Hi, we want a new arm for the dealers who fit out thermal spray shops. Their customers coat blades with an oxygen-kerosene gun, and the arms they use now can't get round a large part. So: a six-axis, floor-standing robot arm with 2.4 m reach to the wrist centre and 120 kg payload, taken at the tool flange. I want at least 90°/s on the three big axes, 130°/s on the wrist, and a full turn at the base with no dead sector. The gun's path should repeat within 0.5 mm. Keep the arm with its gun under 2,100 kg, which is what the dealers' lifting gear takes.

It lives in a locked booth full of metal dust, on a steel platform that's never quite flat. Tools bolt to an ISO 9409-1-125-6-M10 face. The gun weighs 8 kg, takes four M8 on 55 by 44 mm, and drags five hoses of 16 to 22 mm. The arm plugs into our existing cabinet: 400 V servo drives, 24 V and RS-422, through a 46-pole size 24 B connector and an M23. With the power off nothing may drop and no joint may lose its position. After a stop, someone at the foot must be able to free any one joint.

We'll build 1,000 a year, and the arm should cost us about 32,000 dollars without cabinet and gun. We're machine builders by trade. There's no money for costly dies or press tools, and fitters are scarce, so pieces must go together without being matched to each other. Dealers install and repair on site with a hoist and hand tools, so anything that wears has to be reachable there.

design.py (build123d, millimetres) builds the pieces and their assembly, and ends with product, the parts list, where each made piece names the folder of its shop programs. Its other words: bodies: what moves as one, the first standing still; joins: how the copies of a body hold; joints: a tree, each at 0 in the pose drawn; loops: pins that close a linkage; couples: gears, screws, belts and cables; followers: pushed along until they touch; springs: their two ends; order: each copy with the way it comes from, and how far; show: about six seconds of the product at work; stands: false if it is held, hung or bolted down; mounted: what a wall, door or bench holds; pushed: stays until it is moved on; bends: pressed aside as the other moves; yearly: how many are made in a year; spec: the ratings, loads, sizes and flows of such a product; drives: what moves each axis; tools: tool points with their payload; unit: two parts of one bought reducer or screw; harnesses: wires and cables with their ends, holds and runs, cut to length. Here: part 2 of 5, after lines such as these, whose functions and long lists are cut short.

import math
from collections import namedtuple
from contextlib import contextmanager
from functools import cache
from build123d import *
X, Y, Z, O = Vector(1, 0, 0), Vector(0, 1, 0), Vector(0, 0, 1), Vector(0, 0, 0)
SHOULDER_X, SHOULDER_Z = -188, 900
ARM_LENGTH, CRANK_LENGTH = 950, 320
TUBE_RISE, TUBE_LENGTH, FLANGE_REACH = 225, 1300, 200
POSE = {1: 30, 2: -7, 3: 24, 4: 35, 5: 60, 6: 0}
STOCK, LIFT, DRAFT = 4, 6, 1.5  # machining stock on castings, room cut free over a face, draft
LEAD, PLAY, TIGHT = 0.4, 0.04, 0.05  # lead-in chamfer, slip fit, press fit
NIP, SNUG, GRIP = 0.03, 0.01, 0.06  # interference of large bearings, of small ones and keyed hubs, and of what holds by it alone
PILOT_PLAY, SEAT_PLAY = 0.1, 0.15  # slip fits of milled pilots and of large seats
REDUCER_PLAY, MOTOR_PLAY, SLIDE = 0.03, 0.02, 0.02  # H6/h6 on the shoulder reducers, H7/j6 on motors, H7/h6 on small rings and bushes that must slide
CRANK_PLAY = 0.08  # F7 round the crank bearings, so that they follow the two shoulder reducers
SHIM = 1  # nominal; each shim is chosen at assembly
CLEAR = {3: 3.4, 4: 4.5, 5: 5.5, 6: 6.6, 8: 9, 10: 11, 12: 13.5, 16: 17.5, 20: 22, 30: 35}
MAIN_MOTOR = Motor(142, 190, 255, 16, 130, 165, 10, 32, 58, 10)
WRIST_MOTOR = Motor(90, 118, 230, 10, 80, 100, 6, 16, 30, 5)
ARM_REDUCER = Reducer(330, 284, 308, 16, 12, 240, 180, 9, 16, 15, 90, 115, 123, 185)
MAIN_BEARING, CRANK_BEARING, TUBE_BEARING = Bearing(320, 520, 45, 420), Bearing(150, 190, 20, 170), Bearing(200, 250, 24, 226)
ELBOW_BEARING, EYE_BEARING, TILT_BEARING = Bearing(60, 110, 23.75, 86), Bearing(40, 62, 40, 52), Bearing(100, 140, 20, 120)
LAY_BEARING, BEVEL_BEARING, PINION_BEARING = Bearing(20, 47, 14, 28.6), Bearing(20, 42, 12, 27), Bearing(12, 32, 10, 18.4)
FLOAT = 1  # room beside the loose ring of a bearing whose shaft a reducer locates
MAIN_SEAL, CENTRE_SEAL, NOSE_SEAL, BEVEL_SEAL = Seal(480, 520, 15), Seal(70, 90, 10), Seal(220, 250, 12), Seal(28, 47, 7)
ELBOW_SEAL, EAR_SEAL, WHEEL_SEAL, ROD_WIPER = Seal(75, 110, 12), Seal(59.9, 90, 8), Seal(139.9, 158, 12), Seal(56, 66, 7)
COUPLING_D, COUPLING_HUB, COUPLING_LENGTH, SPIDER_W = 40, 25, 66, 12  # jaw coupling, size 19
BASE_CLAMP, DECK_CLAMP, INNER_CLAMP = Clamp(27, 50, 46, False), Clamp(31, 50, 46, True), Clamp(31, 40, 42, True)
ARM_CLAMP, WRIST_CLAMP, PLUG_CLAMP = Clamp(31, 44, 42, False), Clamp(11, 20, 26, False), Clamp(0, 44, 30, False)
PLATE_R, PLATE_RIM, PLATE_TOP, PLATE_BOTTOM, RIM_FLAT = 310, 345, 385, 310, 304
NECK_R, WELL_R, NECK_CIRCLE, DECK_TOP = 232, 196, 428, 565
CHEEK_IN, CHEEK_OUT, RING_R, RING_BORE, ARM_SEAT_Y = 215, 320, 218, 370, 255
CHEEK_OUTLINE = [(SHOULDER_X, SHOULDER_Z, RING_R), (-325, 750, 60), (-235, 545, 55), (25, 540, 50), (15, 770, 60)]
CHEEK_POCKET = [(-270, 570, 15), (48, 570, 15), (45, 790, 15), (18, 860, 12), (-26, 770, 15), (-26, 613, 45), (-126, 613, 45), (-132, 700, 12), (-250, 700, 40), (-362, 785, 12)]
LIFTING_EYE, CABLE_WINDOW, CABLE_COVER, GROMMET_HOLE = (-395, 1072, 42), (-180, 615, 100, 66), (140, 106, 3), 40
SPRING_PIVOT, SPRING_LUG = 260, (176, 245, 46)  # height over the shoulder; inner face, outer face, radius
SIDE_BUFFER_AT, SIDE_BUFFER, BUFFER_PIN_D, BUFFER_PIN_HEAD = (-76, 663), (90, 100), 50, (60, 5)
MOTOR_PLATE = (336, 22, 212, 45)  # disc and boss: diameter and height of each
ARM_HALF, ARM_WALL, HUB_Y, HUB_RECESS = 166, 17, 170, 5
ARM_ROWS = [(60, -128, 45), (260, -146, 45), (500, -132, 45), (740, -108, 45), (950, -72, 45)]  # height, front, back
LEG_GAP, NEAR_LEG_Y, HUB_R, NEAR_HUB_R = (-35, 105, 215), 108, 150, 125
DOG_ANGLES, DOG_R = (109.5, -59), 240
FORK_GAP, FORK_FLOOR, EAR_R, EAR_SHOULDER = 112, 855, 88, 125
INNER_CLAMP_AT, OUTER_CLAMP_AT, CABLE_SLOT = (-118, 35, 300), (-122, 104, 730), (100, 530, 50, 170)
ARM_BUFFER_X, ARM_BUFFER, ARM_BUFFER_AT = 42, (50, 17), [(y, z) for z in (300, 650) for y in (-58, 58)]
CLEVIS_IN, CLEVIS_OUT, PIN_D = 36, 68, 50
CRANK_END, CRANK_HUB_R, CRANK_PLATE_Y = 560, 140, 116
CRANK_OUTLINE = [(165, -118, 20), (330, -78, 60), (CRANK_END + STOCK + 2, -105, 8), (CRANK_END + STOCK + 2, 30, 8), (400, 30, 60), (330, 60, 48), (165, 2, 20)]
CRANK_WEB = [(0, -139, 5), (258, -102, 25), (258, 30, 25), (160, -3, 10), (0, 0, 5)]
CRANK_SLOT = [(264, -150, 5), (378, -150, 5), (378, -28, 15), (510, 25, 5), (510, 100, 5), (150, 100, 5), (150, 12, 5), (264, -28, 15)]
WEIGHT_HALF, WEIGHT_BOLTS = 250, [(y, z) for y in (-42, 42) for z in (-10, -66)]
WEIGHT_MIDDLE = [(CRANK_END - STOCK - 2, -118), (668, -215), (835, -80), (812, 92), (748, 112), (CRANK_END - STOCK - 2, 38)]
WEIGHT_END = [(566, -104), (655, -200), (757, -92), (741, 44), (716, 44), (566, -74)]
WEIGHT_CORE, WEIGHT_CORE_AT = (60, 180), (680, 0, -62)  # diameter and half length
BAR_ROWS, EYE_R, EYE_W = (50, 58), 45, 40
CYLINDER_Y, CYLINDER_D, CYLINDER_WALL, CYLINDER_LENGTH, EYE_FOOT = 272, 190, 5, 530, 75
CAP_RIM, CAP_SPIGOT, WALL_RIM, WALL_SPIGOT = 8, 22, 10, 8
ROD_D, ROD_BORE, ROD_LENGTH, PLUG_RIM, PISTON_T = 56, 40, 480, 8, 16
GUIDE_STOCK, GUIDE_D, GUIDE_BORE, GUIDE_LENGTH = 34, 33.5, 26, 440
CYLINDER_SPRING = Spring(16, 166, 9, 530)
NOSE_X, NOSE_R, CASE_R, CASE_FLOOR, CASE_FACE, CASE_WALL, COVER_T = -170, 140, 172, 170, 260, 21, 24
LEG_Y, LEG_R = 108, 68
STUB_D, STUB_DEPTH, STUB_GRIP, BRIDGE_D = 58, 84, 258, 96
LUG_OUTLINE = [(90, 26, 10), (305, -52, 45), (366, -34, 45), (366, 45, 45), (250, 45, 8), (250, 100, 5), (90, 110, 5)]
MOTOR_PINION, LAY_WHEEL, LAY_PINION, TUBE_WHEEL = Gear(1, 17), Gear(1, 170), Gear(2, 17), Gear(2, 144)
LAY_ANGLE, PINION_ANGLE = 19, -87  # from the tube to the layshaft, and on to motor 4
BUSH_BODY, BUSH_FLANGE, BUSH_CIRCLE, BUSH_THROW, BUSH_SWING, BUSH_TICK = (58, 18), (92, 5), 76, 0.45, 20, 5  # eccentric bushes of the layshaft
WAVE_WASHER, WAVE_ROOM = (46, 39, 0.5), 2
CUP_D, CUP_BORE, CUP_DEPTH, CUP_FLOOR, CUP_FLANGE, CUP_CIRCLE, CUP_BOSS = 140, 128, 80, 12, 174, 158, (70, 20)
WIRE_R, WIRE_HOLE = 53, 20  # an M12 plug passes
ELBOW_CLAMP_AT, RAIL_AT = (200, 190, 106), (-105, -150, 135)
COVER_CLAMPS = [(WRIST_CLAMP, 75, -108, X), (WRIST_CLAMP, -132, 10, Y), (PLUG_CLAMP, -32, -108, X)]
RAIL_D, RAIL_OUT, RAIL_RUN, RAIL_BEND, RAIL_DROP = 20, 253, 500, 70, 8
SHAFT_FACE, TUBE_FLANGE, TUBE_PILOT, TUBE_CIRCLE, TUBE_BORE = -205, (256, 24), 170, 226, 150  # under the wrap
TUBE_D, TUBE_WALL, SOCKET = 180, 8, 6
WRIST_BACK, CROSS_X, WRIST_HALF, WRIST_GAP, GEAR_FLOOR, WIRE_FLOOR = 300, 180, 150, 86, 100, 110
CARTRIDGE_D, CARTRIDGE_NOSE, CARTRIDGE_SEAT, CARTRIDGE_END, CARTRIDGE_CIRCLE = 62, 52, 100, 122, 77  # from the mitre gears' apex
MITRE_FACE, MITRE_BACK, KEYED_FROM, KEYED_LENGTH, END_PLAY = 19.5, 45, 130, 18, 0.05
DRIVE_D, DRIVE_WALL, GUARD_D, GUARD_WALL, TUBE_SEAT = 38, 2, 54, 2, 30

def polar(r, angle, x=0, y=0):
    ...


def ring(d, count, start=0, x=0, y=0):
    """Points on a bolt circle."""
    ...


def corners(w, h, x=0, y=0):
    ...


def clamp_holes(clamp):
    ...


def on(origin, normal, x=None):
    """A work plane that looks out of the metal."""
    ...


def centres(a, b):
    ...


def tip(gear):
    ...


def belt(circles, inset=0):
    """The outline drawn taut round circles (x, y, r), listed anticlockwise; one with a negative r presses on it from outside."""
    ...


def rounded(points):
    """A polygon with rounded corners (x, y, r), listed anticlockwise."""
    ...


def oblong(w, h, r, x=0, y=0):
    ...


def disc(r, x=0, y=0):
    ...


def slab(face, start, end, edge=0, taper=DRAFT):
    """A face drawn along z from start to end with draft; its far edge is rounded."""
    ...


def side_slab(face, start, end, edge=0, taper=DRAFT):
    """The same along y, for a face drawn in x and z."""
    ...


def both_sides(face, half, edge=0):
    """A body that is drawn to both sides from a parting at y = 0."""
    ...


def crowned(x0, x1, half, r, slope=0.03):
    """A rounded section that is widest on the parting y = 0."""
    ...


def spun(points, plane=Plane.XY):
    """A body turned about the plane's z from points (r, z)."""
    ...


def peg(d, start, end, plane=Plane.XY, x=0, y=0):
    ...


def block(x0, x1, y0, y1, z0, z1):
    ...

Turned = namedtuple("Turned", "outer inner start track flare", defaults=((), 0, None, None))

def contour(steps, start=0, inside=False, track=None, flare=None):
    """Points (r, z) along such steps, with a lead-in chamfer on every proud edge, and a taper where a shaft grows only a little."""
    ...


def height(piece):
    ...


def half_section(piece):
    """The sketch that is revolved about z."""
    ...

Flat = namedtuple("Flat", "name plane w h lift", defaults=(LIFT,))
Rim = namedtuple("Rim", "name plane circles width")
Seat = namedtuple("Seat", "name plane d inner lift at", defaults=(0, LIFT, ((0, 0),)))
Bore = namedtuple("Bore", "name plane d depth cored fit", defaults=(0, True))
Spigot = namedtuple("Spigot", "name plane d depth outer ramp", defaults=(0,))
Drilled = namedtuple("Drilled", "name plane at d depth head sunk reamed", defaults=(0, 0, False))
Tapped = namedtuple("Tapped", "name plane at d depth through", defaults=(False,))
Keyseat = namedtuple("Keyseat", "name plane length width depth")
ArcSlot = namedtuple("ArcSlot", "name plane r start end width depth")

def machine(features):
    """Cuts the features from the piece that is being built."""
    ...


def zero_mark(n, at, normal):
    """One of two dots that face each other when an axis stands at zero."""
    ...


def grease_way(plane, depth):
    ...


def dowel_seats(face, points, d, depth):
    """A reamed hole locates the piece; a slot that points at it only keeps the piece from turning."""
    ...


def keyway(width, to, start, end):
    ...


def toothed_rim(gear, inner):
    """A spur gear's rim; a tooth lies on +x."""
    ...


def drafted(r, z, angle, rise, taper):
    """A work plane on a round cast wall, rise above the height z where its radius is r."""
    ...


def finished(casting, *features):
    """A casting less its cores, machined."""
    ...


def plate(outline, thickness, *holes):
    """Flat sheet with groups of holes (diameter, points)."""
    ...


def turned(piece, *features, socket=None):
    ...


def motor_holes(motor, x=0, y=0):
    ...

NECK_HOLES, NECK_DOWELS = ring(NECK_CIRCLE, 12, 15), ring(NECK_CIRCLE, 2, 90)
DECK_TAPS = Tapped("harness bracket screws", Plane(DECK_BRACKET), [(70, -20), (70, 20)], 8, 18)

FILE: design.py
def shoulder(side, y, rise=0):
    return on((SHOULDER_X, side * y, SHOULDER_Z + rise), Y * side)


SIDES = (-1, 1)
NECK_TAPS = Tapped("turning plate screws", on((0, 0, PLATE_TOP), -Z), NECK_HOLES, 16, 33)
CHEEK_TAPS = {s: Tapped("reducer screws", shoulder(s, ARM_SEAT_Y), ring(ARM_REDUCER.circle, ARM_REDUCER.count), 12, 27) for s in SIDES}
PIVOT_TAPS = {s: Tapped("cylinder pin thread", shoulder(s, SPRING_LUG[1] - 22, SPRING_PIVOT), [(0, 0)], 24, 47, True) for s in SIDES}
WINDOW_TAPS = {s: Tapped("cable cover screws", on((CABLE_WINDOW[0], s * CHEEK_OUT, CABLE_WINDOW[1]), Y * s), corners(CABLE_COVER[0] - 20, CABLE_COVER[1] - 20), 6, 16) for s in SIDES}
BUFFER_SEATS = {s: on((SIDE_BUFFER_AT[0], s * CHEEK_OUT, SIDE_BUFFER_AT[1]), Y * s) for s in SIDES}
FRAME_HOLES = [DECK_TAPS, zero_mark(2, (SHOULDER_X, SPRING_LUG[0] + 12, SHOULDER_Z + SPRING_PIVOT + SPRING_LUG[2] - 2), Z)]
FRAME_CUTS = [Seat("neck", NECK_TAPS.plane, 2 * NECK_R + 12, 2 * WELL_R - 12), NECK_TAPS, *dowel_seats(NECK_TAPS.plane, NECK_DOWELS, 12, 17)]
for s in SIDES:
    FRAME_CUTS += [
        Seat("reducer seat", CHEEK_TAPS[s].plane, ARM_REDUCER.od + 10, ARM_REDUCER.pilot - 14),
        Bore("reducer pilot", CHEEK_TAPS[s].plane, ARM_REDUCER.pilot + REDUCER_PLAY, ARM_SEAT_Y - CHEEK_IN + 1, ARM_REDUCER.pilot - 10),
        CHEEK_TAPS[s],
        Seat("cylinder pin seat", shoulder(s, SPRING_LUG[1], SPRING_PIVOT), 62),
        Bore("cylinder pin pilot", shoulder(s, SPRING_LUG[1], SPRING_PIVOT), 40, 22),
        PIVOT_TAPS[s],
        WINDOW_TAPS[s],
        Bore("buffer pin head", BUFFER_SEATS[s], BUFFER_PIN_HEAD[0] + 1.5, BUFFER_PIN_HEAD[1], BUFFER_PIN_D - 10, False),
        Bore("buffer pin", BUFFER_SEATS[s].offset(-BUFFER_PIN_HEAD[1]), BUFFER_PIN_D, CHEEK_OUT - CHEEK_IN - 4, BUFFER_PIN_D - 10),
    ]


@cache
def frame_casting():
    inner, outer, r = SPRING_LUG
    lug = belt([(SHOULDER_X, SHOULDER_Z + SPRING_PIVOT, r), (SHOULDER_X - 65, SHOULDER_Z + 175, 15), (SHOULDER_X + 65, SHOULDER_Z + 175, 15)])
    bosses = [side_slab(belt([(SHOULDER_X, SHOULDER_Z + SPRING_PIVOT, r - 2), (SHOULDER_X, SHOULDER_Z + 205, r - 2)]), s * CHEEK_IN, s * inner, 8) for s in SIDES]
    with BuildPart() as body:
        add(both_sides(belt(CHEEK_OUTLINE), CHEEK_OUT, 16))
        add(slab(disc(NECK_R), PLATE_TOP - STOCK, DECK_TOP, 12, taper=0))
        for s in SIDES:
            add(side_slab(lug, s * CHEEK_IN, s * (outer + STOCK), 8))
            add(side_slab(belt([LIFTING_EYE, (-365, 950, 20), (-300, 1040, 20)]), s * CHEEK_IN, s * (CHEEK_OUT - 28), 10))
            add(side_slab(disc(18, *LIFTING_EYE[:2]), s * CHEEK_OUT, s * CHEEK_IN), mode=Mode.SUBTRACT)
            add(side_slab(disc(RING_BORE / 2, SHOULDER_X, SHOULDER_Z), s * (CHEEK_OUT + 1), s * (ARM_SEAT_Y + STOCK), 6), mode=Mode.SUBTRACT)
        add(bosses)
    with BuildPart() as room:
        add(block(-480, 120, -CHEEK_IN, CHEEK_IN, DECK_TOP, 1250))
        add([peg(2 * WELL_R, PLATE_TOP - STOCK, DECK_TOP + 1), peg(2 * NECK_R + 40, PLATE_TOP - 60, PLATE_TOP - STOCK)])
        add(bosses, mode=Mode.SUBTRACT)
        for s in SIDES:
            add(side_slab(rounded(CHEEK_POCKET), s * (CHEEK_IN - 1), s * (CHEEK_OUT - 32), 10))
            add(side_slab(oblong(*CABLE_WINDOW[2:], 14, *CABLE_WINDOW[:2]), s * CHEEK_IN, s * CHEEK_OUT, taper=0))
            add(peg(ARM_REDUCER.pilot - 2 * STOCK, -50, STOCK, shoulder(s, ARM_SEAT_Y)))
            add(peg(BUFFER_PIN_D - 2 * STOCK, CHEEK_IN - CHEEK_OUT - 1, 0, BUFFER_SEATS[s]))
    return body.part, room.part


def make_frame():
    return finished(frame_casting(), *FRAME_CUTS, *FRAME_HOLES)


BUFFER_PIN = Turned([(BUFFER_PIN_D - 0.5, SIDE_BUFFER[1]), (BUFFER_PIN_D + GRIP, CHEEK_OUT - CHEEK_IN - BUFFER_PIN_HEAD[1]), BUFFER_PIN_HEAD], start=CHEEK_IN - CHEEK_OUT - SIDE_BUFFER[1])


def make_buffer_pin():
    """The hard stop of axis 2 or 3, borne by the whole thickness of the cheek."""
    return turned(BUFFER_PIN)


def make_cable_cover():
    return plate(oblong(*CABLE_COVER[:2], 10), CABLE_COVER[2], (CLEAR[6], WINDOW_TAPS[1].at), (GROMMET_HOLE, [(0, 0)]))


MOTOR_TAPS = Tapped("motor screws", on((0, 0, MOTOR_PLATE[3]), Z), motor_holes(MAIN_MOTOR), 10, 22)
MOTOR_PLATE_PLUGS = Tapped("fill and drain plugs", on((0, 0, MOTOR_PLATE[1]), Z), ring(244, 2, 90), 12, 13, True)
MOTOR_PLATE_CUTS = [
    Seat("motor face", MOTOR_TAPS.plane, MOTOR_PLATE[2] + 8, 36),
    Bore("motor pilot", MOTOR_TAPS.plane, MAIN_MOTOR.pilot + MOTOR_PLAY, 5, 50),
    Seat("joint face", on(O, -Z), MOTOR_PLATE[0] + 8, 260),
    Bore("reducer pilot", on(O, -Z), ARM_REDUCER.pilot + REDUCER_PLAY, 9, 262),
    Seat("screw and plug face", MOTOR_PLATE_PLUGS.plane, MOTOR_PLATE[0] + 8, MOTOR_PLATE[2] + 10),
    MOTOR_TAPS,
    MOTOR_PLATE_PLUGS,
    Drilled("reducer screws", MOTOR_PLATE_PLUGS.plane, CHEEK_TAPS[1].at, CLEAR[12], MOTOR_PLATE[1] + 0.5),
]


@cache
def motor_plate_casting():
    d, t, boss, top = MOTOR_PLATE
    with BuildPart() as body:
        add(slab(disc(d / 2), -STOCK, t + STOCK, 6))
        add(slab(disc(boss / 2), t, top + STOCK, 8, 8))
        add(slab(disc(ARM_REDUCER.pilot / 2 - STOCK), -STOCK - 1, 10, 3), mode=Mode.SUBTRACT)
        add(slab(disc(27), top + STOCK, 9), mode=Mode.SUBTRACT)  # way for the input gear
    return body.part, None


def make_motor_plate():
    return finished(motor_plate_casting(), *MOTOR_PLATE_CUTS)


# ======== Lower arm, crank, counterweight, bar


def hub_cuts(side):
    """Where a shoulder reducer's output is bolted on."""
    face = on((0, side * HUB_Y, 0), Y * side)
    return [Bore("reducer pilot", face, ARM_REDUCER.hub + REDUCER_PLAY, HUB_RECESS, 90), Tapped("reducer screws", face.offset(-HUB_RECESS), ring(ARM_REDUCER.hub_circle, ARM_REDUCER.hub_count), 16, 32)]


ARM_BUFFER_TAPS = Tapped("buffers", on((ARM_BUFFER_X, 0, 0), X), ARM_BUFFER_AT, 10, 17, True)
OUTER_CLAMP_TAPS = Tapped("harness clamp", on(OUTER_CLAMP_AT, -X, Z), clamp_holes(ARM_CLAMP), 6, 14)
INNER_CLAMP_HOLES = Drilled("inner harness clamp", on(Vector(INNER_CLAMP_AT) - X * 28, -X, Z), clamp_holes(INNER_CLAMP), CLEAR[6], 29, 12, 9)
LOWER_ARM_CUTS = [
    *hub_cuts(1),
    Seat("near leg", on((0, -NEAR_LEG_Y, 0), -Y), 2 * NEAR_HUB_R - 20, 160),
    Bore("crank bearing seat", on((0, -NEAR_LEG_Y, 0), -Y), CRANK_BEARING.od + CRANK_PLAY, 2 * CRANK_BEARING.width + 2 + FLOAT, 176),
    Seat("buffer seats", ARM_BUFFER_TAPS.plane, ARM_BUFFER[0] + 4, at=ARM_BUFFER_AT),
    ARM_BUFFER_TAPS,
    Seat("clamp seat", OUTER_CLAMP_TAPS.plane, 64),
    OUTER_CLAMP_TAPS,
    INNER_CLAMP_HOLES,
]
EAR_SEAL_Y = EAR_SHOULDER - 2
for s in SIDES:
    LOWER_ARM_CUTS += [Seat("ear", on((0, s * HUB_Y, ARM_LENGTH), Y * s), 2 * EAR_R + 8, 72),
                       Bore("elbow bearing seat", on((0, s * HUB_Y, ARM_LENGTH), Y * s), ELBOW_BEARING.od - NIP, HUB_Y - EAR_SHOULDER, 80),
                       Bore("room for the cage", on((0, s * EAR_SHOULDER, ARM_LENGTH), Y * s), 100, EAR_SHOULDER - EAR_SEAL_Y, 80, False),
                       Bore("seal seat", on((0, s * EAR_SEAL_Y, ARM_LENGTH), Y * s), EAR_SEAL.od, EAR_SEAL.width, 80)]
EAR_NIPPLES = [Plane(on((0, 0, ARM_LENGTH), Y * s).location * drafted(EAR_R, 0, 0, 153, DRAFT).location) for s in SIDES]
LOWER_ARM_HOLES = [*(f for plane in EAR_NIPPLES for f in grease_way(plane, 31)),
                   zero_mark(2, (0, ARM_HALF, SPRING_PIVOT + SPRING_LUG[2] + 6), Y), zero_mark(3, (0, FORK_GAP + 8, ARM_LENGTH + EAR_R - 3), Z)]


@cache
def lower_arm_casting():
    near, far, top = LEG_GAP
    with BuildPart() as body:
        loft([Pos(0, 0, z) * crowned(front, back, ARM_HALF, 34) for z, front, back in ARM_ROWS])
        add(side_slab(disc(HUB_R), 0, HUB_Y, 8))
        add(side_slab(disc(NEAR_HUB_R), 0, -NEAR_LEG_Y - STOCK, 6))
        for angle in DOG_ANGLES:  # dogs that meet the buffer
            add(side_slab(belt([(*polar(110, angle - 90), 52), (*polar(DOG_R, angle - 90), 20)]), 0, ARM_HALF - 6, 6))
        add(both_sides(disc(EAR_R, 0, ARM_LENGTH), HUB_Y + STOCK, 8))
        add(both_sides(oblong(36, 76, 10, OUTER_CLAMP_AT[0] + 12, OUTER_CLAMP_AT[2]), 142, 5))
        add(side_slab(disc(182), -HUB_Y - 10, -NEAR_LEG_Y - STOCK, 5), mode=Mode.SUBTRACT)  # room for the crank
    with BuildPart() as room:
        loft([Pos(0, 0, z) * crowned(front + ARM_WALL, back - ARM_WALL, ARM_HALF - ARM_WALL, 18) for z, front, back in ARM_ROWS])
        add(block(-200, 200, -200, 200, top - 10, FORK_FLOOR - 22), mode=Mode.INTERSECT)
        x, y, z = INNER_CLAMP_AT
        add(on((x - 20, y, z), X) * slab(oblong(80, 50, 12), 0, 20, 4), mode=Mode.SUBTRACT)
        add(slab(oblong(70, 170, 25, -26), FORK_FLOOR - 30, FORK_FLOOR + 10, taper=0))
        add(both_sides(oblong(300, 240, 20, 0, FORK_FLOOR + 117), FORK_GAP, 12))
        add(peg(EAR_SEAL.od - 2 * STOCK, -HUB_Y - STOCK, HUB_Y + STOCK, Plane.XZ, y=ARM_LENGTH))
        add(peg(178, 0, NEAR_LEG_Y + STOCK, Plane.XZ))
        add(peg(96, -HUB_Y, 0, Plane.XZ))
        for y in (near, far):
            add(side_slab(oblong(560, 2 * top, 20), 0, y, 12))
        y, z, w, h = CABLE_SLOT
        add(on((-100, y, z), -X) * slab(oblong(w, h, 24), 0, 50, taper=0))
    return body.part, room.part


def make_lower_arm():
    return finished(lower_arm_casting(), *LOWER_ARM_CUTS, *LOWER_ARM_HOLES)


CLEVIS_DRILL = Drilled("bar pin", on((CRANK_LENGTH, CLEVIS_OUT + STOCK, 0), Y), [(0, 0)], PIN_D - 0.5, 2 * (CLEVIS_OUT + STOCK) + 1)


def clevis_cuts():
    """Both lugs of a bar pin, bored in line."""
    near, far = (on((CRANK_LENGTH, s * CLEVIS_OUT, 0), Y * s) for s in SIDES)
    return [Seat("pin seat", near, 64), Seat("sleeve seat", far, 64), Bore("bar pin", far, PIN_D, 2 * CLEVIS_OUT + 0.5, CLEVIS_DRILL.d)]


JOURNAL_END = on((0, -NEAR_LEG_Y + 2 * CRANK_BEARING.width + 2, 0), Y)
WEIGHT_TAPS = Tapped("counterweight screws", on((CRANK_END, 0, 0), X), WEIGHT_BOLTS, 20, 40)
CRANK_CUTS = [
    *hub_cuts(-1),
    Seat("journal end", JOURNAL_END, CRANK_BEARING.bore + 24, 86),
    Spigot("journal", JOURNAL_END, CRANK_BEARING.bore + SNUG, 2 * CRANK_BEARING.width, CRANK_BEARING.bore + 20),
    *clevis_cuts(),
    Flat("counterweight seat", on((CRANK_END, 0, -38), X), 170, 150, 7),
    WEIGHT_TAPS,
]


@cache
def crank_casting():
    with BuildPart() as body:
        add(both_sides(rounded(CRANK_OUTLINE), CLEVIS_OUT + STOCK, 5))
        add(side_slab(disc(CRANK_HUB_R + 2), -CRANK_PLATE_Y, -HUB_Y, 8))
        add(side_slab(rounded(CRANK_WEB), -CRANK_PLATE_Y, 2 - HUB_Y, 3))
        add(side_slab(rounded([(170, -105, 15), (256, -90, 24), (256, 27, 24), (170, -2, 15)]), -CLEVIS_OUT + 5, -CRANK_PLATE_Y - 1, taper=0))
        add(side_slab(disc(CRANK_BEARING.bore / 2 + 7), -CRANK_PLATE_Y, JOURNAL_END.origin.Y + STOCK))
    with BuildPart() as room:
        add(both_sides(rounded(CRANK_SLOT), CLEVIS_IN, 3))
        add(both_sides(oblong(170, 250, 20, 440, -25), 24, 8))  # cored out
        add(side_slab(disc(18, 213, -50), -HUB_Y, CLEVIS_OUT + LIFT, taper=0))
        add(side_slab(disc(48), -HUB_Y, JOURNAL_END.origin.Y + STOCK, taper=0))
    return body.part, room.part


def make_crank():
    return finished(crank_casting(), *CRANK_CUTS)


WEIGHT_GRIP = 228
WEIGHT_CUTS = [
    Flat("seat", on((CRANK_END, 0, -40), -X), 330, 180, 7),
    Drilled("screw holes", on((CRANK_END, 0, 0), -X, -Y), WEIGHT_BOLTS, CLEAR[20], 130),
    Drilled("counterbores", on((836, 0, 0), X), WEIGHT_BOLTS, CLEAR[20], 150, 33, 836 - CRANK_END - WEIGHT_GRIP),
]


@cache
def counterweight_casting():
    waist = [(a + 0.04 * (c - a) + 2 * (a < CRANK_END), b + 0.04 * (d - b) + 2 * (b < -100)) for (a, b), (c, d) in zip(WEIGHT_MIDDLE, WEIGHT_END)]
    rows = [(-WEIGHT_HALF, WEIGHT_END), (-85, waist), (0, WEIGHT_MIDDLE), (85, waist), (WEIGHT_HALF, WEIGHT_END)]
    with BuildPart() as body:
        loft([Plane.XZ.offset(y) * rounded([(*p, 14) for p in points]) for y, points in rows], ruled=True)
    with BuildPart() as room:  # a cross of cores takes out the hot middle
        add(peg(WEIGHT_CORE[0], -WEIGHT_CORE[1], WEIGHT_CORE[1], on(WEIGHT_CORE_AT, Y)))
        add(peg(44, CRANK_END - 20, 850, on((0, 0, -38), X)))
    return body.part, room.part


def make_counterweight():
    return finished(counterweight_casting(), *WEIGHT_CUTS)


BAR_CUTS = [Seat("eye face", on((0, s * EYE_W / 2, z), Y * s), 2 * EYE_R + 14, 40, 10) for s in SIDES for z in (0, ARM_LENGTH)]
BAR_CUTS += [Bore("bearing seat", on((0, EYE_W / 2, z), Y), EYE_BEARING.od - TIGHT, EYE_W + 0.5, EYE_BEARING.od - 12) for z in (0, ARM_LENGTH)]


@cache
def parallel_bar_casting():
    thick, wide = BAR_ROWS
    rows = [(30, EYE_W / 2), (110, wide / 2), (ARM_LENGTH - 110, wide / 2), (ARM_LENGTH - 30, EYE_W / 2)]
    with BuildPart() as body:
        loft([Pos(0, 0, z) * crowned(-thick / 2, thick / 2, half, 0.55 * half) for z, half in rows], ruled=True)
        for z in (0, ARM_LENGTH):
            add(both_sides(disc(EYE_R, 0, z), EYE_W / 2 + STOCK, 5))
            for s in SIDES:
                add(side_slab(disc(EYE_BEARING.od / 2 - STOCK, 0, z), s * 30, 0), mode=Mode.SUBTRACT)
    return body.part, None


def make_parallel_bar():
    return finished(parallel_bar_casting(), *BAR_CUTS)


PIN_SHANK = CLEVIS_OUT - EYE_W / 2
BAR_PIN = Turned([(60, 8), (PIN_D - PLAY, PIN_SHANK), (40 - PLAY, EYE_W + PIN_SHANK + 2), (37, 4), (40, 15)], start=-CLEVIS_OUT - 8)
BAR_SLEEVE = Turned([(PIN_D - PLAY, PIN_SHANK), (60, 6)], [(40, PIN_SHANK + 6)], EYE_W / 2)


def hex_socket(z, way):
    """The drilled hole and the hexagon for a 19 mm key, in the end face at z that looks that way."""
    return Drilled("socket", on((0, 0, z), Z * way), [(0, 0)], 19.5, 17), (19, *sorted((z, z - 14 * way)))


BAR_PIN_HOLE, BAR_PIN_SOCKET = hex_socket(BAR_PIN.start, -1)


def make_bar_pin():
    return turned(BAR_PIN, BAR_PIN_HOLE, socket=BAR_PIN_SOCKET)


def make_bar_sleeve():
    return turned(BAR_SLEEVE)


# ======== Spring cylinders. z runs from the upper eye toward the lower one.

EYE_FROM = CYLINDER_Y - EYE_W / 2
EYE_END = [(40 - PLAY, EYE_W - 4), (37, 4), (40, 15)]
COLLAR_FROM = EAR_SHOULDER + ELBOW_BEARING.width + SHIM
STUB_SHAFT = Turned([(STUB_D - 0.3, 3), (STUB_D + GRIP, STUB_DEPTH - 2), (EAR_SEAL.shaft, EAR_SEAL_Y - LEG_Y - 1), (ELBOW_BEARING.bore + NIP, COLLAR_FROM - EAR_SEAL_Y),
                     (ELBOW_SEAL.shaft, 175 - COLLAR_FROM), (60, EYE_FROM - 179), (50, 4), *EYE_END], start=LEG_Y - STUB_DEPTH, track=(ELBOW_SEAL.shaft, 2))
CYLINDER_PIN = Turned([(24, 32), (20, 6), (40 - PLAY, 20), (50, EYE_FROM - SPRING_LUG[1]), *EYE_END], start=SPRING_LUG[1] - 58)
STUB_LENGTH = height(STUB_SHAFT)
STUB_END = on((0, 0, STUB_SHAFT.start + STUB_LENGTH), Z)
STUB_CUTS = [Drilled("screw way", on((0, 0, STUB_SHAFT.start), -Z), [(0, 0)], CLEAR[16], STUB_LENGTH / 2 + 1),
             Bore("room for the screw's head", STUB_END, 26, STUB_LENGTH - STUB_GRIP, fit=False), Drilled("screw way", STUB_END, [(0, 0)], CLEAR[16], STUB_LENGTH / 2 + 1)]
CYLINDER_PIN_HOLE, CYLINDER_PIN_SOCKET = hex_socket(CYLINDER_PIN.start + height(CYLINDER_PIN), 1)


def make_stub_shaft():
    """Its shank is chilled and shrunk into the elbow housing, and carries the spring's moment without play; the screw only holds it on the socket's floor."""
    return turned(STUB_SHAFT, *STUB_CUTS)


def make_cylinder_pin():
    return turned(CYLINDER_PIN, CYLINDER_PIN_HOLE, socket=CYLINDER_PIN_SOCKET)


EYE_OUTLINE = [(0, 0, EYE_R), (EYE_FOOT, -36, STOCK), (EYE_FOOT, 36, STOCK)]  # the foot is wider than the rod, to bear on the fork that holds the rod out
EYE_TAP = Tapped("foot screw", on((EYE_FOOT, 0, 0), X), [(0, 0)], 16, 27)
EYE_CUTS = [Flat("foot", EYE_TAP.plane, 90, 48), EYE_TAP, Bore("bearing seat", on((0, 0, EYE_W / 2), Z), EYE_BEARING.od - TIGHT, EYE_W + 1, EYE_BEARING.od - 12)]


@cache
def eye_casting():
    with BuildPart() as body:
        for s in SIDES:
            add(slab(belt(EYE_OUTLINE), 0, s * EYE_W / 2, 3))
            add(slab(disc(EYE_BEARING.od / 2 - 3), s * EYE_W, 0), mode=Mode.SUBTRACT)
    return body.part, None


def make_eye():
    return finished(eye_casting(), *EYE_CUTS)


CYLINDER_BORE, CYLINDER_TUBE = CYLINDER_D - 2 * CYLINDER_WALL, CYLINDER_LENGTH - CAP_RIM - WALL_RIM
CAP_SEAT = CYLINDER_BORE + 2
SEAT_WALL = (CYLINDER_D - CAP_SEAT) / 2
SPRING_SPIGOT = CYLINDER_SPRING.outer - 2 * CYLINDER_SPRING.wire - 2  # centres the spring at both ends
BARREL = Turned([(CYLINDER_D, CYLINDER_TUBE)], [(CAP_SEAT, CAP_SPIGOT + 2), (CYLINDER_BORE, CYLINDER_TUBE - CAP_SPIGOT - WALL_SPIGOT - 4), (CAP_SEAT, WALL_SPIGOT + 2)])
CAP = Turned([(CYLINDER_D, CAP_RIM), (CAP_SEAT - SEAT_PLAY, CAP_SPIGOT)], [(CLEAR[16], 12), (GUIDE_D - GRIP, CAP_RIM + CAP_SPIGOT - 12)])
CAP_WAYS = [Vector(*polar(1, 90 * k)) for k in range(4)]
CAP_TAPS = [Tapped("tube screw", on(way * (CAP_SEAT / 2) + Z * (CAP_RIM + 12), way, Z), [(0, 0)], 10, 19) for way in CAP_WAYS]
CYLINDER_TUBE_CUTS = [Drilled("screw hole", on(way * (CYLINDER_D / 2) + Z * 12, way, Z), [(0, 0)], 10.5, CYLINDER_WALL + 1) for way in CAP_WAYS]
END_WALL = Turned([(SPRING_SPIGOT, 6), (CAP_SEAT - SEAT_PLAY, WALL_SPIGOT), (CYLINDER_D, WALL_RIM)], [(ROD_WIPER.od, 6 + WALL_SPIGOT + WALL_RIM)], -6 - WALL_SPIGOT)
RING_FIT = height(END_WALL) - ROD_WIPER.width
GUIDE_RING = Turned([(74, 4), (ROD_WIPER.od + TIGHT, RING_FIT)], [(ROD_D + 0.2, 4 + RING_FIT)], END_WALL.start - 4)
PISTON_ROD = Turned([(ROD_D, ROD_LENGTH)], [(ROD_BORE, ROD_LENGTH)], track=(ROD_D, 1.5))
PISTON = Turned([(CYLINDER_BORE - 6, PISTON_T), (SPRING_SPIGOT, 8)], [(ROD_BORE, 8), (ROD_D + 0.2, PISTON_T)])
ROD_PLUG = Turned([(ROD_BORE - 0.3, 14), (ROD_D - 10, PLUG_RIM)], [(CLEAR[16], 14 + PLUG_RIM)], -14)  # its fillet weld stays within the rod's diameter
GUIDE_BUSH = Turned([(ROD_BORE - 0.3, 30)], [(GUIDE_D - GRIP, 26), (GUIDE_BORE, 4)], -26)


def pipe(d, bore, length):
    with BuildPart() as tube:
        with BuildSketch():
            Circle(d / 2)
            Circle(bore / 2, mode=Mode.SUBTRACT)
        extrude(amount=length)
    return tube.part


def make_cylinder_cap():
    return turned(CAP, *CAP_TAPS)


def make_cylinder_tube():
    return turned(BARREL, *CYLINDER_TUBE_CUTS)


def make_end_wall():
    return turned(END_WALL)


def make_guide_ring():
    return turned(GUIDE_RING)


def make_piston():
    return turned(PISTON)


def make_piston_rod():
    """Ground and hard-chromed outside, honed inside."""
    return turned(PISTON_ROD._replace(inner=()), Bore("honed bore", on(O, -Z), ROD_BORE, ROD_LENGTH, fit=False))


def make_rod_plug():
    return turned(ROD_PLUG)


def make_guide_tube():
    return pipe(GUIDE_D, GUIDE_BORE, GUIDE_LENGTH)


def make_guide_bush():
    return turned(GUIDE_BUSH)


EYE_SPAN = math.sqrt(ARM_LENGTH ** 2 + SPRING_PIVOT ** 2 - 2 * ARM_LENGTH * SPRING_PIVOT * math.cos(math.radians(POSE[2])))
ROD_END = EYE_SPAN - EYE_FOOT - PLUG_RIM
PISTON_AT = ROD_END - ROD_LENGTH - PISTON.inner[0][1]
SPRING_FITTED = EYE_FOOT + CYLINDER_LENGTH - WALL_RIM - WALL_SPIGOT - PISTON_AT - PISTON_T

# The coils are drawn as the sleeves that they fill
def make_cylinder_spring():
    return pipe(CYLINDER_SPRING.outer, CYLINDER_SPRING.outer - 2 * CYLINDER_SPRING.wire, SPRING_FITTED)


# ======== Elbow housing and axis 4. Points on the gear case are (y, z) from the tube's axis.


def across(x, way=1):
    return on((x, 0, TUBE_RISE), X * way)


def bush_cuts(face, along):
    """The seat of an eccentric bush, its two clamp screws, and the index of its scale."""
    plane = on(face.origin, face.z_dir, along)
    return [Bore("bush seat", plane, BUSH_BODY[0], BUSH_BODY[1] + 0.5), Tapped("bush screws", plane, ring(BUSH_CIRCLE, 2), 6, 14),
            Drilled("index of the bush", plane, [(0, BUSH_FLANGE[0] / 2 + 3)], 3, 1)]


# As set, the bushes' throw points at the motor pinion: turning them moves the layshaft toward the tube wheel, and leaves the first mesh as it is.
BUSH_AT = polar(centres(TUBE_WHEEL, LAY_PINION), LAY_ANGLE)
LAY_AT = polar(BUSH_THROW, PINION_ANGLE, *BUSH_AT)
BUSH_X = CASE_FLOOR + 1
FRONT_BUSH_CUTS = bush_cuts(Plane(across(BUSH_X).location * Pos(*BUSH_AT)), Vector(0, *polar(1, PINION_ANGLE)))
REAR_BUSH_CUTS = bush_cuts(on((*BUSH_AT, 0), -Z), Vector(*polar(1, PINION_ANGLE)))
PINION_AT = polar(centres(LAY_WHEEL, MOTOR_PINION), PINION_ANGLE, *LAY_AT)
CASE_OUTLINE = [(0, 0, CASE_R), (*PINION_AT, 68), (*LAY_AT, 112)]
CASE_HOLES = [polar(CASE_R - 10, a) for a in (92, 128, 164, 200, 236, 300)] + [polar(64, a, *PINION_AT) for a in (-90, 0)] + [polar(102, a, *LAY_AT) for a in (0, 44, 88)]
CASE_TAPS = Tapped("cover screws", across(CASE_FACE), CASE_HOLES, 8, 18)
STUB_TAPS = {s: Tapped("stub shaft screw", on((0, s * STUB_SHAFT.start, 0), Y * s), [(0, 0)], 16, STUB_SHAFT.start, True) for s in SIDES}
ELBOW_CLAMP_TAPS = Tapped("harness clamp", on(ELBOW_CLAMP_AT, -Z), clamp_holes(ARM_CLAMP), 6, 14)
RAIL_TAP = Tapped("hose rail", on(RAIL_AT, -Y), [(0, 0)], RAIL_D, 30)
CASE_DOWELS = [polar(102, 22, *LAY_AT), polar(CASE_R - 10, 182)]
NOSE_BEARING_X = NOSE_X + 20
ELBOW_HOUSING_CUTS = [
    Rim("cover face", CASE_TAPS.plane, CASE_OUTLINE, CASE_WALL),
    Seat("gear case floor", across(CASE_FLOOR), 270, 228),
    Seat("bush face", across(BUSH_X), BUSH_FLANGE[0] + 14, at=[BUSH_AT]),
    Bore("rear bearing seat", across(CASE_FLOOR), TUBE_BEARING.od - NIP, TUBE_BEARING.width, 234),
    *FRONT_BUSH_CUTS,
    Seat("pinion seat", across(CASE_FLOOR), 44, at=[PINION_AT]),
    Bore("pinion bearing seat", Plane(across(CASE_FLOOR).location * Pos(*PINION_AT)), PINION_BEARING.od - SNUG, PINION_BEARING.width),
    Bore("pinion relief", Plane(across(CASE_FLOOR - PINION_BEARING.width).location * Pos(*PINION_AT)), 26, 2, 0, False),
    CASE_TAPS,
    Drilled("cover dowels", CASE_TAPS.plane, CASE_DOWELS, 8, 12, reamed=True),
    Seat("nose", across(NOSE_X, -1), 2 * NOSE_R + 8, 226, 9),
    Bore("front bearing seat", across(NOSE_X, -1), TUBE_BEARING.od - NIP, NOSE_BEARING_X + TUBE_BEARING.width - NOSE_X, 234),
    *clevis_cuts(),
    Seat("clamp seat", ELBOW_CLAMP_TAPS.plane, 64),
    ELBOW_CLAMP_TAPS,
    Seat("rail seat", RAIL_TAP.plane, 56),
    RAIL_TAP,
]
for s in SIDES:
    ELBOW_HOUSING_CUTS += [Seat("leg", on((0, s * LEG_Y, 0), Y * s), 2 * LEG_R), Bore("stub shaft socket", on((0, s * LEG_Y, 0), Y * s), STUB_D, STUB_DEPTH)]
STUB_THREAD = STUB_TAPS[1]._replace(depth=2 * STUB_SHAFT.start)
ELBOW_MARKS = [zero_mark(3, (0, LEG_Y - 4, EAR_R + 8), Y), zero_mark(4, (NOSE_X + 8, 0, TUBE_RISE + NOSE_R), Z)]


@cache
def elbow_housing_casting():
    barrel = rounded([(20, NOSE_X - 8, 1), (NOSE_R, NOSE_X - STOCK, 8), (NOSE_R, 40, 150), (CASE_R - 4, 130, 80), (CASE_R - 4, 200, 1), (20, 200, 1)])
    with BuildPart() as body:
        revolve(across(0) * (Plane.XZ * barrel), Axis((0, 0, TUBE_RISE), X))
        add(peg(60, NOSE_X, 190, across(0)))
        add(across(0) * slab(belt(CASE_OUTLINE), CASE_FACE + STOCK, CASE_FLOOR - 32, 24, 0) & both_sides(oblong(200, 500, 10, CASE_FLOOR + 69, TUBE_RISE), 300))
        add(both_sides(belt([(0, 0, LEG_R + 2), (110, 170, 40), (-55, 170, 40)]), LEG_Y - 4, 12))
        add(both_sides(disc(LEG_R - 4), LEG_Y + STOCK, 3))
        add(both_sides(rounded(LUG_OUTLINE), CLEVIS_OUT + STOCK, 2))
        x, y, z = ELBOW_CLAMP_AT
        add(side_slab(oblong(80, 80, 14, x, z + 32), 0, y + 34, 6))
        add(side_slab(disc(28, RAIL_AT[0], RAIL_AT[2]), 0, RAIL_AT[1] - STOCK, 4))
    with BuildPart() as room:
        add(peg(236, NOSE_X - 10, CASE_FLOOR + 10, across(0)))
        add(across(0) * slab(belt(CASE_OUTLINE, CASE_WALL), CASE_FACE + STOCK, CASE_FLOOR + STOCK, 4, 0))
        add(both_sides(rounded([(-130, -100, 10), (400, -100, 10), (400, 50, 10), (120, 50, 30), (40, 80, 30), (-130, 80, 10)]), CLEVIS_IN, 5))
        add(peg(BRIDGE_D, -LEG_Y, LEG_Y, Plane.XZ), mode=Mode.SUBTRACT)  # a bridge ties the legs together
        add([side_slab(disc(STUB_D / 2 - STOCK), s * (LEG_Y + STOCK), s * (STUB_SHAFT.start + STOCK), 4) for s in SIDES])
    return body.part, room.part


def make_elbow_housing():
    return finished(elbow_housing_casting(), *ELBOW_HOUSING_CUTS, STUB_THREAD, *ELBOW_MARKS)


COVER_TOP = on((0, 0, COVER_T), Z)
CUP_TAPS = Tapped("motor cup screws", COVER_TOP, ring(CUP_CIRCLE, 6), 6, 14)
MOTOR_4_TAPS = Tapped("motor screws", on((*PINION_AT, COVER_T), Z), motor_holes(WRIST_MOTOR), 6, 13)
GEAR_COVER_PLUGS = Tapped("oil plugs", COVER_TOP, [(20, 125), (0, -138)], 12, COVER_T, True)
COVER_CLAMP_TAPS = [Tapped("wire clamp", on((x, y, COVER_T), Z, along), clamp_holes(clamp), 6, 13) for clamp, x, y, along in COVER_CLAMPS]
GEAR_COVER_CUTS = [
    Flat("outer face", on((46, 0, COVER_T), Z), 450, 356),
    Bore("motor pilot", MOTOR_4_TAPS.plane, WRIST_MOTOR.pilot + MOTOR_PLAY, 4),
    CUP_TAPS,
    MOTOR_4_TAPS,
    *COVER_CLAMP_TAPS,
    Flat("joint face", on((46, 0, 0), -Z), 450, 356),
    Bore("motor cup seat", on(O, -Z), CUP_D, COVER_T + 0.5, CUP_D - 12),
    *REAR_BUSH_CUTS,
    *dowel_seats(on(O, -Z), [(x, -y) for x, y in CASE_DOWELS], 8, 14),
    Drilled("way for the pinion", MOTOR_4_TAPS.plane, [(0, 0)], 36, COVER_T + STOCK),
    Drilled("cover screws", COVER_TOP, CASE_HOLES, CLEAR[8], COVER_T + STOCK, 14.5, 9),
    GEAR_COVER_PLUGS,
]


@cache
def gear_cover_casting():
    with BuildPart() as body:
        add(slab(belt(CASE_OUTLINE), -STOCK, COVER_T + STOCK, 10))
        add(slab(disc(CUP_D / 2 - STOCK), COVER_T + STOCK, -STOCK - 1), mode=Mode.SUBTRACT)
    return body.part, None


def make_gear_cover():
    return finished(gear_cover_casting(), *GEAR_COVER_CUTS)


# The pieces on the tube's axis and the layshaft have their z along the upper arm's x.
COVER_X = CASE_FACE + COVER_T
MOTOR_5_X = COVER_X - CUP_DEPTH
GUARD_SEAT = GUARD_D + 2
MOTOR_CUP = Turned([CUP_BOSS, (WHEEL_SEAL.shaft, CUP_DEPTH + CUP_FLOOR), (CUP_FLANGE, 10)], [(GUARD_SEAT, CUP_BOSS[1] + CUP_FLOOR - 4), (WRIST_MOTOR.pilot + PLAY, 4), (CUP_BORE, CUP_DEPTH + 10)],
                   MOTOR_5_X - CUP_FLOOR - CUP_BOSS[1], (WHEEL_SEAL.shaft, 3.5))
MOTOR_5_TAPS = Tapped("motor screws", on((0, 0, MOTOR_5_X - CUP_FLOOR), -Z), motor_holes(WRIST_MOTOR), 6, CUP_FLOOR, True)
MOTOR_CUP_CUTS = [MOTOR_5_TAPS, Drilled("wire way", MOTOR_5_TAPS.plane, [(0, -WIRE_R)], WIRE_HOLE, CUP_FLOOR + 1), Drilled("flange screws", on((0, 0, COVER_X + 10), Z), CUP_TAPS.at, CLEAR[6], 11)]
WHEEL_PILOT, WHEEL_BOSS, WHEEL_RECESS, WHEEL_W, WHEEL_CIRCLE = 196, 218, 8, 30, 176
WHEEL_DOWEL, *WHEEL_SCREWS = ring(WHEEL_CIRCLE, 11, -16)  # with the dowel under the lay wheel, a driver reaches all ten screws
SHAFT_END = CASE_FLOOR + WHEEL_RECESS
TUBE_SHAFT = Turned([(TUBE_FLANGE[0], 30), (NOSE_SEAL.shaft, NOSE_BEARING_X - SHAFT_FACE - 30), (TUBE_BEARING.bore + NIP, TUBE_BEARING.width),
                     (TUBE_BEARING.bore - PLAY, CASE_FLOOR - NOSE_BEARING_X - TUBE_BEARING.width - 1), (WHEEL_PILOT - PLAY, WHEEL_RECESS + 1)],
                    [(TUBE_PILOT, SOCKET + 1), (TUBE_BORE, SHAFT_END - SHAFT_FACE - SOCKET - 1)], SHAFT_FACE, (NOSE_SEAL.shaft, 3.5))  # the rear ring slides, to take the preload
SHAFT_MARK = zero_mark(4, (0, TUBE_FLANGE[0] / 2, SHAFT_FACE + 24), Y)
SHAFT_TAPS = Tapped("arm tube screws", on((0, 0, SHAFT_FACE), -Z), ring(TUBE_CIRCLE, 8, 22.5), 12, 20)
WHEEL_TAPS = Tapped("wheel screws", on((0, 0, SHAFT_END), Z), WHEEL_SCREWS, 8, 18)
TUBE_SHAFT_CUTS = [SHAFT_TAPS, WHEEL_TAPS, Drilled("dowel", WHEEL_TAPS.plane, [WHEEL_DOWEL], 8, 12, reamed=True)]
TUBE_WHEEL_BLANK = Turned([(WHEEL_BOSS, WHEEL_RECESS - SHIM), (tip(TUBE_WHEEL), WHEEL_W)], [(WHEEL_PILOT, WHEEL_RECESS - SHIM), (TUBE_BORE, WHEEL_W - WHEEL_SEAL.width), WHEEL_SEAL[1:]], CASE_FLOOR + SHIM)
TUBE_WHEEL_CUTS = [Drilled("screws", on((0, 0, SHAFT_END + WHEEL_W), Z), WHEEL_TAPS.at, CLEAR[8], WHEEL_W + 1, 14, 9),
                   Drilled("dowel", on((0, 0, SHAFT_END + WHEEL_W), Z), [WHEEL_DOWEL], 8.2, WHEEL_W + 1)]
LAY_WHEEL_X, LAY_WHEEL_W, LAY_HUB = 220, 14, 24
BUSH_FLOOR = BUSH_X - CASE_FLOOR + LAY_BEARING.width
LAY_REAR = CASE_FACE + BUSH_FLOOR - WAVE_ROOM - LAY_BEARING.width
LAY_BUSH = Turned([(BUSH_BODY[0] - SLIDE, BUSH_BODY[1]), BUSH_FLANGE], [(38, BUSH_BODY[1] + BUSH_FLANGE[1])], -BUSH_BODY[1])
BUSH_FACE = on((0, 0, BUSH_FLANGE[1]), Z)
LAY_BUSH_CUTS = [
    Bore("bearing seat", on((BUSH_THROW, 0, BUSH_FLANGE[1]), Z), LAY_BEARING.od + SLIDE, BUSH_FLANGE[1] + BUSH_FLOOR, 36),
    *(ArcSlot("screw slot", BUSH_FACE, BUSH_CIRCLE / 2, a - BUSH_SWING, a + BUSH_SWING, CLEAR[6], BUSH_FLANGE[1] + 0.5) for a in (0, 180)),
    Drilled("scale", BUSH_FACE, [polar(BUSH_FLANGE[0] / 2 - 3, 90 + a) for a in range(-BUSH_SWING, BUSH_SWING + 1, BUSH_TICK)], 2, 0.5),
]
LAYSHAFT = Turned([(20 + SNUG, LAY_BEARING.width), (26, 6), (tip(LAY_PINION), WHEEL_W + 4), (26, 10), (20 + SNUG, LAY_REAR + LAY_BEARING.width - LAY_WHEEL_X)], start=CASE_FLOOR - LAY_BEARING.width)
LAYSHAFT_CUTS = [Keyseat("keyseat", on((10, 0, LAY_WHEEL_X + LAY_HUB / 2 + 1), X, Z), 20, 6, 3.5)]
LAY_WHEEL_BLANK = Turned([(tip(LAY_WHEEL), LAY_WHEEL_W), (42, LAY_HUB - LAY_WHEEL_W)], [(20 + SNUG - NIP, LAY_HUB)], LAY_WHEEL_X)
LAY_WHEEL_CUTS = [Drilled("ways to the screws and scale of the front bush", on((0, 0, LAY_WHEEL_X), -Z), ring(BUSH_CIRCLE, 4), 20, LAY_WHEEL_W + 1)]
LAY_SPACER = Turned([(27, LAY_REAR - LAY_WHEEL_X - LAY_HUB)], [(20.3, LAY_REAR - LAY_WHEEL_X - LAY_HUB)], LAY_WHEEL_X + LAY_HUB)
PINION_FROM = CASE_FLOOR - PINION_BEARING.width
PINION_BLANK = Turned([(PINION_BEARING.bore - SNUG, PINION_BEARING.width + FLOAT), (14, LAY_WHEEL_X - CASE_FLOOR - FLOAT - 1), (tip(MOTOR_PINION), LAY_WHEEL_W + 2), (14, 15), (26, 29)],
                      [(0, COVER_X - 31 - PINION_FROM), (16 - SNUG, 26)], PINION_FROM)


def make_motor_cup():
    return turned(MOTOR_CUP, *MOTOR_CUP_CUTS)


def make_tube_shaft():
    return turned(TUBE_SHAFT, *TUBE_SHAFT_CUTS, SHAFT_MARK)


def tooth_span(blank, gear):
    k = [d for d, _ in blank.outer].index(tip(gear))
    start = blank.start + sum(length for _, length in blank.outer[:k])
    return start, start + blank.outer[k][1]


def geared(blank, gear, *features, key=None):
    (start, end), core = tooth_span(blank, gear), gear.module * (gear.teeth - 2.6)
    with BuildPart() as wheel:
        revolve(half_section(blank._replace(outer=[(core if d == tip(gear) else d, z) for d, z in blank.outer])), Axis.Z)
        machine(features)
        if key:
            keyway(*key)
        extrude(Pos(0, 0, start) * toothed_rim(gear, core - 2), end - start, dir=Z)
    return wheel.part


LAY_KEYWAY, PINION_KEYWAY = (6, 12.8, LAY_WHEEL_X, LAY_WHEEL_X + LAY_HUB), (5, 10.3, COVER_X - 28, COVER_X - 5)


def make_tube_wheel():
    return geared(TUBE_WHEEL_BLANK, TUBE_WHEEL, *TUBE_WHEEL_CUTS)


def make_wheel_shim():
    return pipe(WHEEL_BOSS, WHEEL_PILOT + 0.4, SHIM)


def make_layshaft():
    return geared(LAYSHAFT, LAY_PINION, *LAYSHAFT_CUTS)


def make_lay_wheel():
    return geared(LAY_WHEEL_BLANK, LAY_WHEEL, *LAY_WHEEL_CUTS, key=LAY_KEYWAY)


def make_lay_spacer():
    return turned(LAY_SPACER)


def make_lay_bush():
    """Both are turned to the same tick, until the tightest place of the tube wheel has 0.03 of backlash; a tick changes it by 0.03."""
    return turned(LAY_BUSH, *LAY_BUSH_CUTS)


def make_motor_pinion():
    return geared(PINION_BLANK, MOTOR_PINION, key=PINION_KEYWAY)


# ======== Arm tube and the drive of axis 5

WRIST_FACE = WRIST_BACK - TUBE_LENGTH
ARM_TUBE_LENGTH = SHAFT_FACE - WRIST_FACE - 2 * (TUBE_FLANGE[1] - SOCKET)
TUBE_END = Turned([(TUBE_PILOT - PILOT_PLAY, SOCKET), TUBE_FLANGE], [(TUBE_BORE, TUBE_FLANGE[1]), (TUBE_D + 0.4, SOCKET)], -SOCKET)
TUBE_END_CUTS = [Drilled("screws", on(O, -Z), SHAFT_TAPS.at, CLEAR[12], TUBE_FLANGE[1] + 1)]
DRIVE_FROM, DRIVE_TO = CROSS_X - TUBE_LENGTH + KEYED_FROM, MOTOR_5_X - 5
DRIVE_SEAT, BUSH_SEAT = DRIVE_D - 2 * DRIVE_WALL + 0.5, GUARD_D - 2 * GUARD_WALL + 0.5
DRIVE_END = Turned([(16, COUPLING_HUB - 1), (DRIVE_D, 6), (DRIVE_SEAT + NIP, TUBE_SEAT - 2)], start=1 - COUPLING_HUB)
DRIVE_KEYSEAT = Keyseat("keyseat", on((8, 0, -12), X, Z), 14, 5, 3)
DRIVE_TUBE_LENGTH = DRIVE_TO - DRIVE_FROM - 2 * (COUPLING_LENGTH + DRIVE_END.outer[1][1])
DRIVE_TUBE = Turned([(DRIVE_D, DRIVE_TUBE_LENGTH)], [(DRIVE_SEAT, TUBE_SEAT), (DRIVE_D - 2 * DRIVE_WALL, DRIVE_TUBE_LENGTH - 2 * TUBE_SEAT), (DRIVE_SEAT, TUBE_SEAT)])
GUARD_FROM, GUARD_TO = CROSS_X - TUBE_LENGTH + CARTRIDGE_SEAT + 10, MOTOR_CUP.start - 4
GUARD_LENGTH = GUARD_TO - GUARD_FROM
SHAFT_GUARD = Turned([(GUARD_D, GUARD_LENGTH)], [(GUARD_D - 2 * GUARD_WALL, GUARD_LENGTH - TUBE_SEAT), (BUSH_SEAT, TUBE_SEAT)])
GUARD_FLANGE = Turned([(92, 8)], [(GUARD_D + 0.3, 8)])
GUARD_BUSH = Turned([(BUSH_SEAT + GRIP, TUBE_SEAT - 2), (GUARD_D + 1, 3), (GUARD_SEAT - 0.2, 23)], [(COUPLING_D + 3, TUBE_SEAT + 24)], 2 - TUBE_SEAT, (GUARD_SEAT - 0.2, 2))
BEVEL_FRONT = CARTRIDGE_NOSE + BEVEL_SEAL.width + 2
BEVEL_SPAN = CARTRIDGE_END - BEVEL_FRONT - 2 * BEVEL_BEARING.width
BEVEL_SPACER = Turned([(26, BEVEL_SPAN)], [(BEVEL_BEARING.bore + 0.1, BEVEL_SPAN)], BEVEL_FRONT + BEVEL_BEARING.width)
CARTRIDGE = Turned([(CARTRIDGE_D - PLAY, CARTRIDGE_SEAT - CARTRIDGE_NOSE), (92, 10), (GUARD_D - 2 * GUARD_WALL - 0.3, 12)],
                   [BEVEL_SEAL[1:], (BEVEL_BEARING.od - SNUG, BEVEL_BEARING.width + 2), (36, BEVEL_SPAN - END_PLAY), (BEVEL_BEARING.od + SLIDE, BEVEL_BEARING.width + END_PLAY)], CARTRIDGE_NOSE)
CARTRIDGE_HOLES = ring(CARTRIDGE_CIRCLE, 4, 45)
CARTRIDGE_CUTS = [Drilled("screws", on((0, 0, CARTRIDGE_SEAT + 10), Z), CARTRIDGE_HOLES, CLEAR[6], 11)]
GUARD_FLANGE_CUTS = [Drilled("screws", on((0, 0, height(GUARD_FLANGE)), Z), CARTRIDGE_HOLES, CLEAR[6], 9)]
BEVEL_SHAFT = Turned([(16 - NIP, MITRE_BACK + SHIM - MITRE_FACE - 0.5), (BEVEL_SEAL.shaft, BEVEL_FRONT - MITRE_BACK - SHIM), (BEVEL_BEARING.bore + SNUG, CARTRIDGE_END - BEVEL_FRONT - 2),
                      (18, 2), (20, KEYED_FROM - CARTRIDGE_END), (16, KEYED_LENGTH - 0.5)], start=MITRE_FACE + 0.5, track=(BEVEL_SEAL.shaft, 1.5))
MITRE_TAP = Tapped("mitre gear screw", on((0, 0, BEVEL_SHAFT.start), -Z), [(0, 0)], 5, 12)
BEVEL_END_TAP = Tapped("end screw", on((0, 0, KEYED_FROM + KEYED_LENGTH - 0.5), Z), [(0, 0)], 5, 13)
BEVEL_KEYSEATS = [Keyseat("keyseat", on((8, 0, z), X, Z), 14, 5, 3) for z in (MITRE_BACK - 11, KEYED_FROM + 9)]


def make_arm_tube():
    return pipe(TUBE_D, TUBE_D - 2 * TUBE_WALL, ARM_TUBE_LENGTH)


def make_tube_flange():
    """Its face, pilot and holes are cut after welding, in line with those of the other end."""
    return turned(TUBE_END, *TUBE_END_CUTS)


def seated_tube(piece):
    """Sawn tube, with seats ground in its ends."""
    bore = contour(piece.inner, inside=True)
    with BuildPart() as tube:
        add(peg(piece.outer[0][0], 0, height(piece)))
        add(spun([(0, 0), (bore[1][0], 0), *bore[2:-2], (bore[-2][0], height(piece)), (0, height(piece))]), mode=Mode.SUBTRACT)
    return tube.part


def make_drive_tube():
    """It first whirls at about 4,900 rpm, and works at 3,025."""
    return seated_tube(DRIVE_TUBE)


def make_drive_hub():
    return turned(DRIVE_END, DRIVE_KEYSEAT)


def make_shaft_guard():
    return seated_tube(SHAFT_GUARD)


def make_guard_flange():
    return turned(GUARD_FLANGE, *GUARD_FLANGE_CUTS)


def make_guard_bush():
    """The guard's rear end turns on it in the motor cup."""
    return turned(GUARD_BUSH)


def make_bevel_cartridge():
    return turned(CARTRIDGE, *CARTRIDGE_CUTS)


def make_bevel_spacer():
    """The nut clamps both inner rings through it. It is a little longer than the cartridge's land, so that the balls stay free."""
    return turned(BEVEL_SPACER)


def make_bevel_shaft():
    return turned(BEVEL_SHAFT, *BEVEL_KEYSEATS, MITRE_TAP, BEVEL_END_TAP)


# ======== Wrist

WRIST_COVER_HOLES = [polar(108, a) for a in (90, 150, 210, 270)] + [polar(108, a, CROSS_X) for a in (-90, -30, 30, 90)]
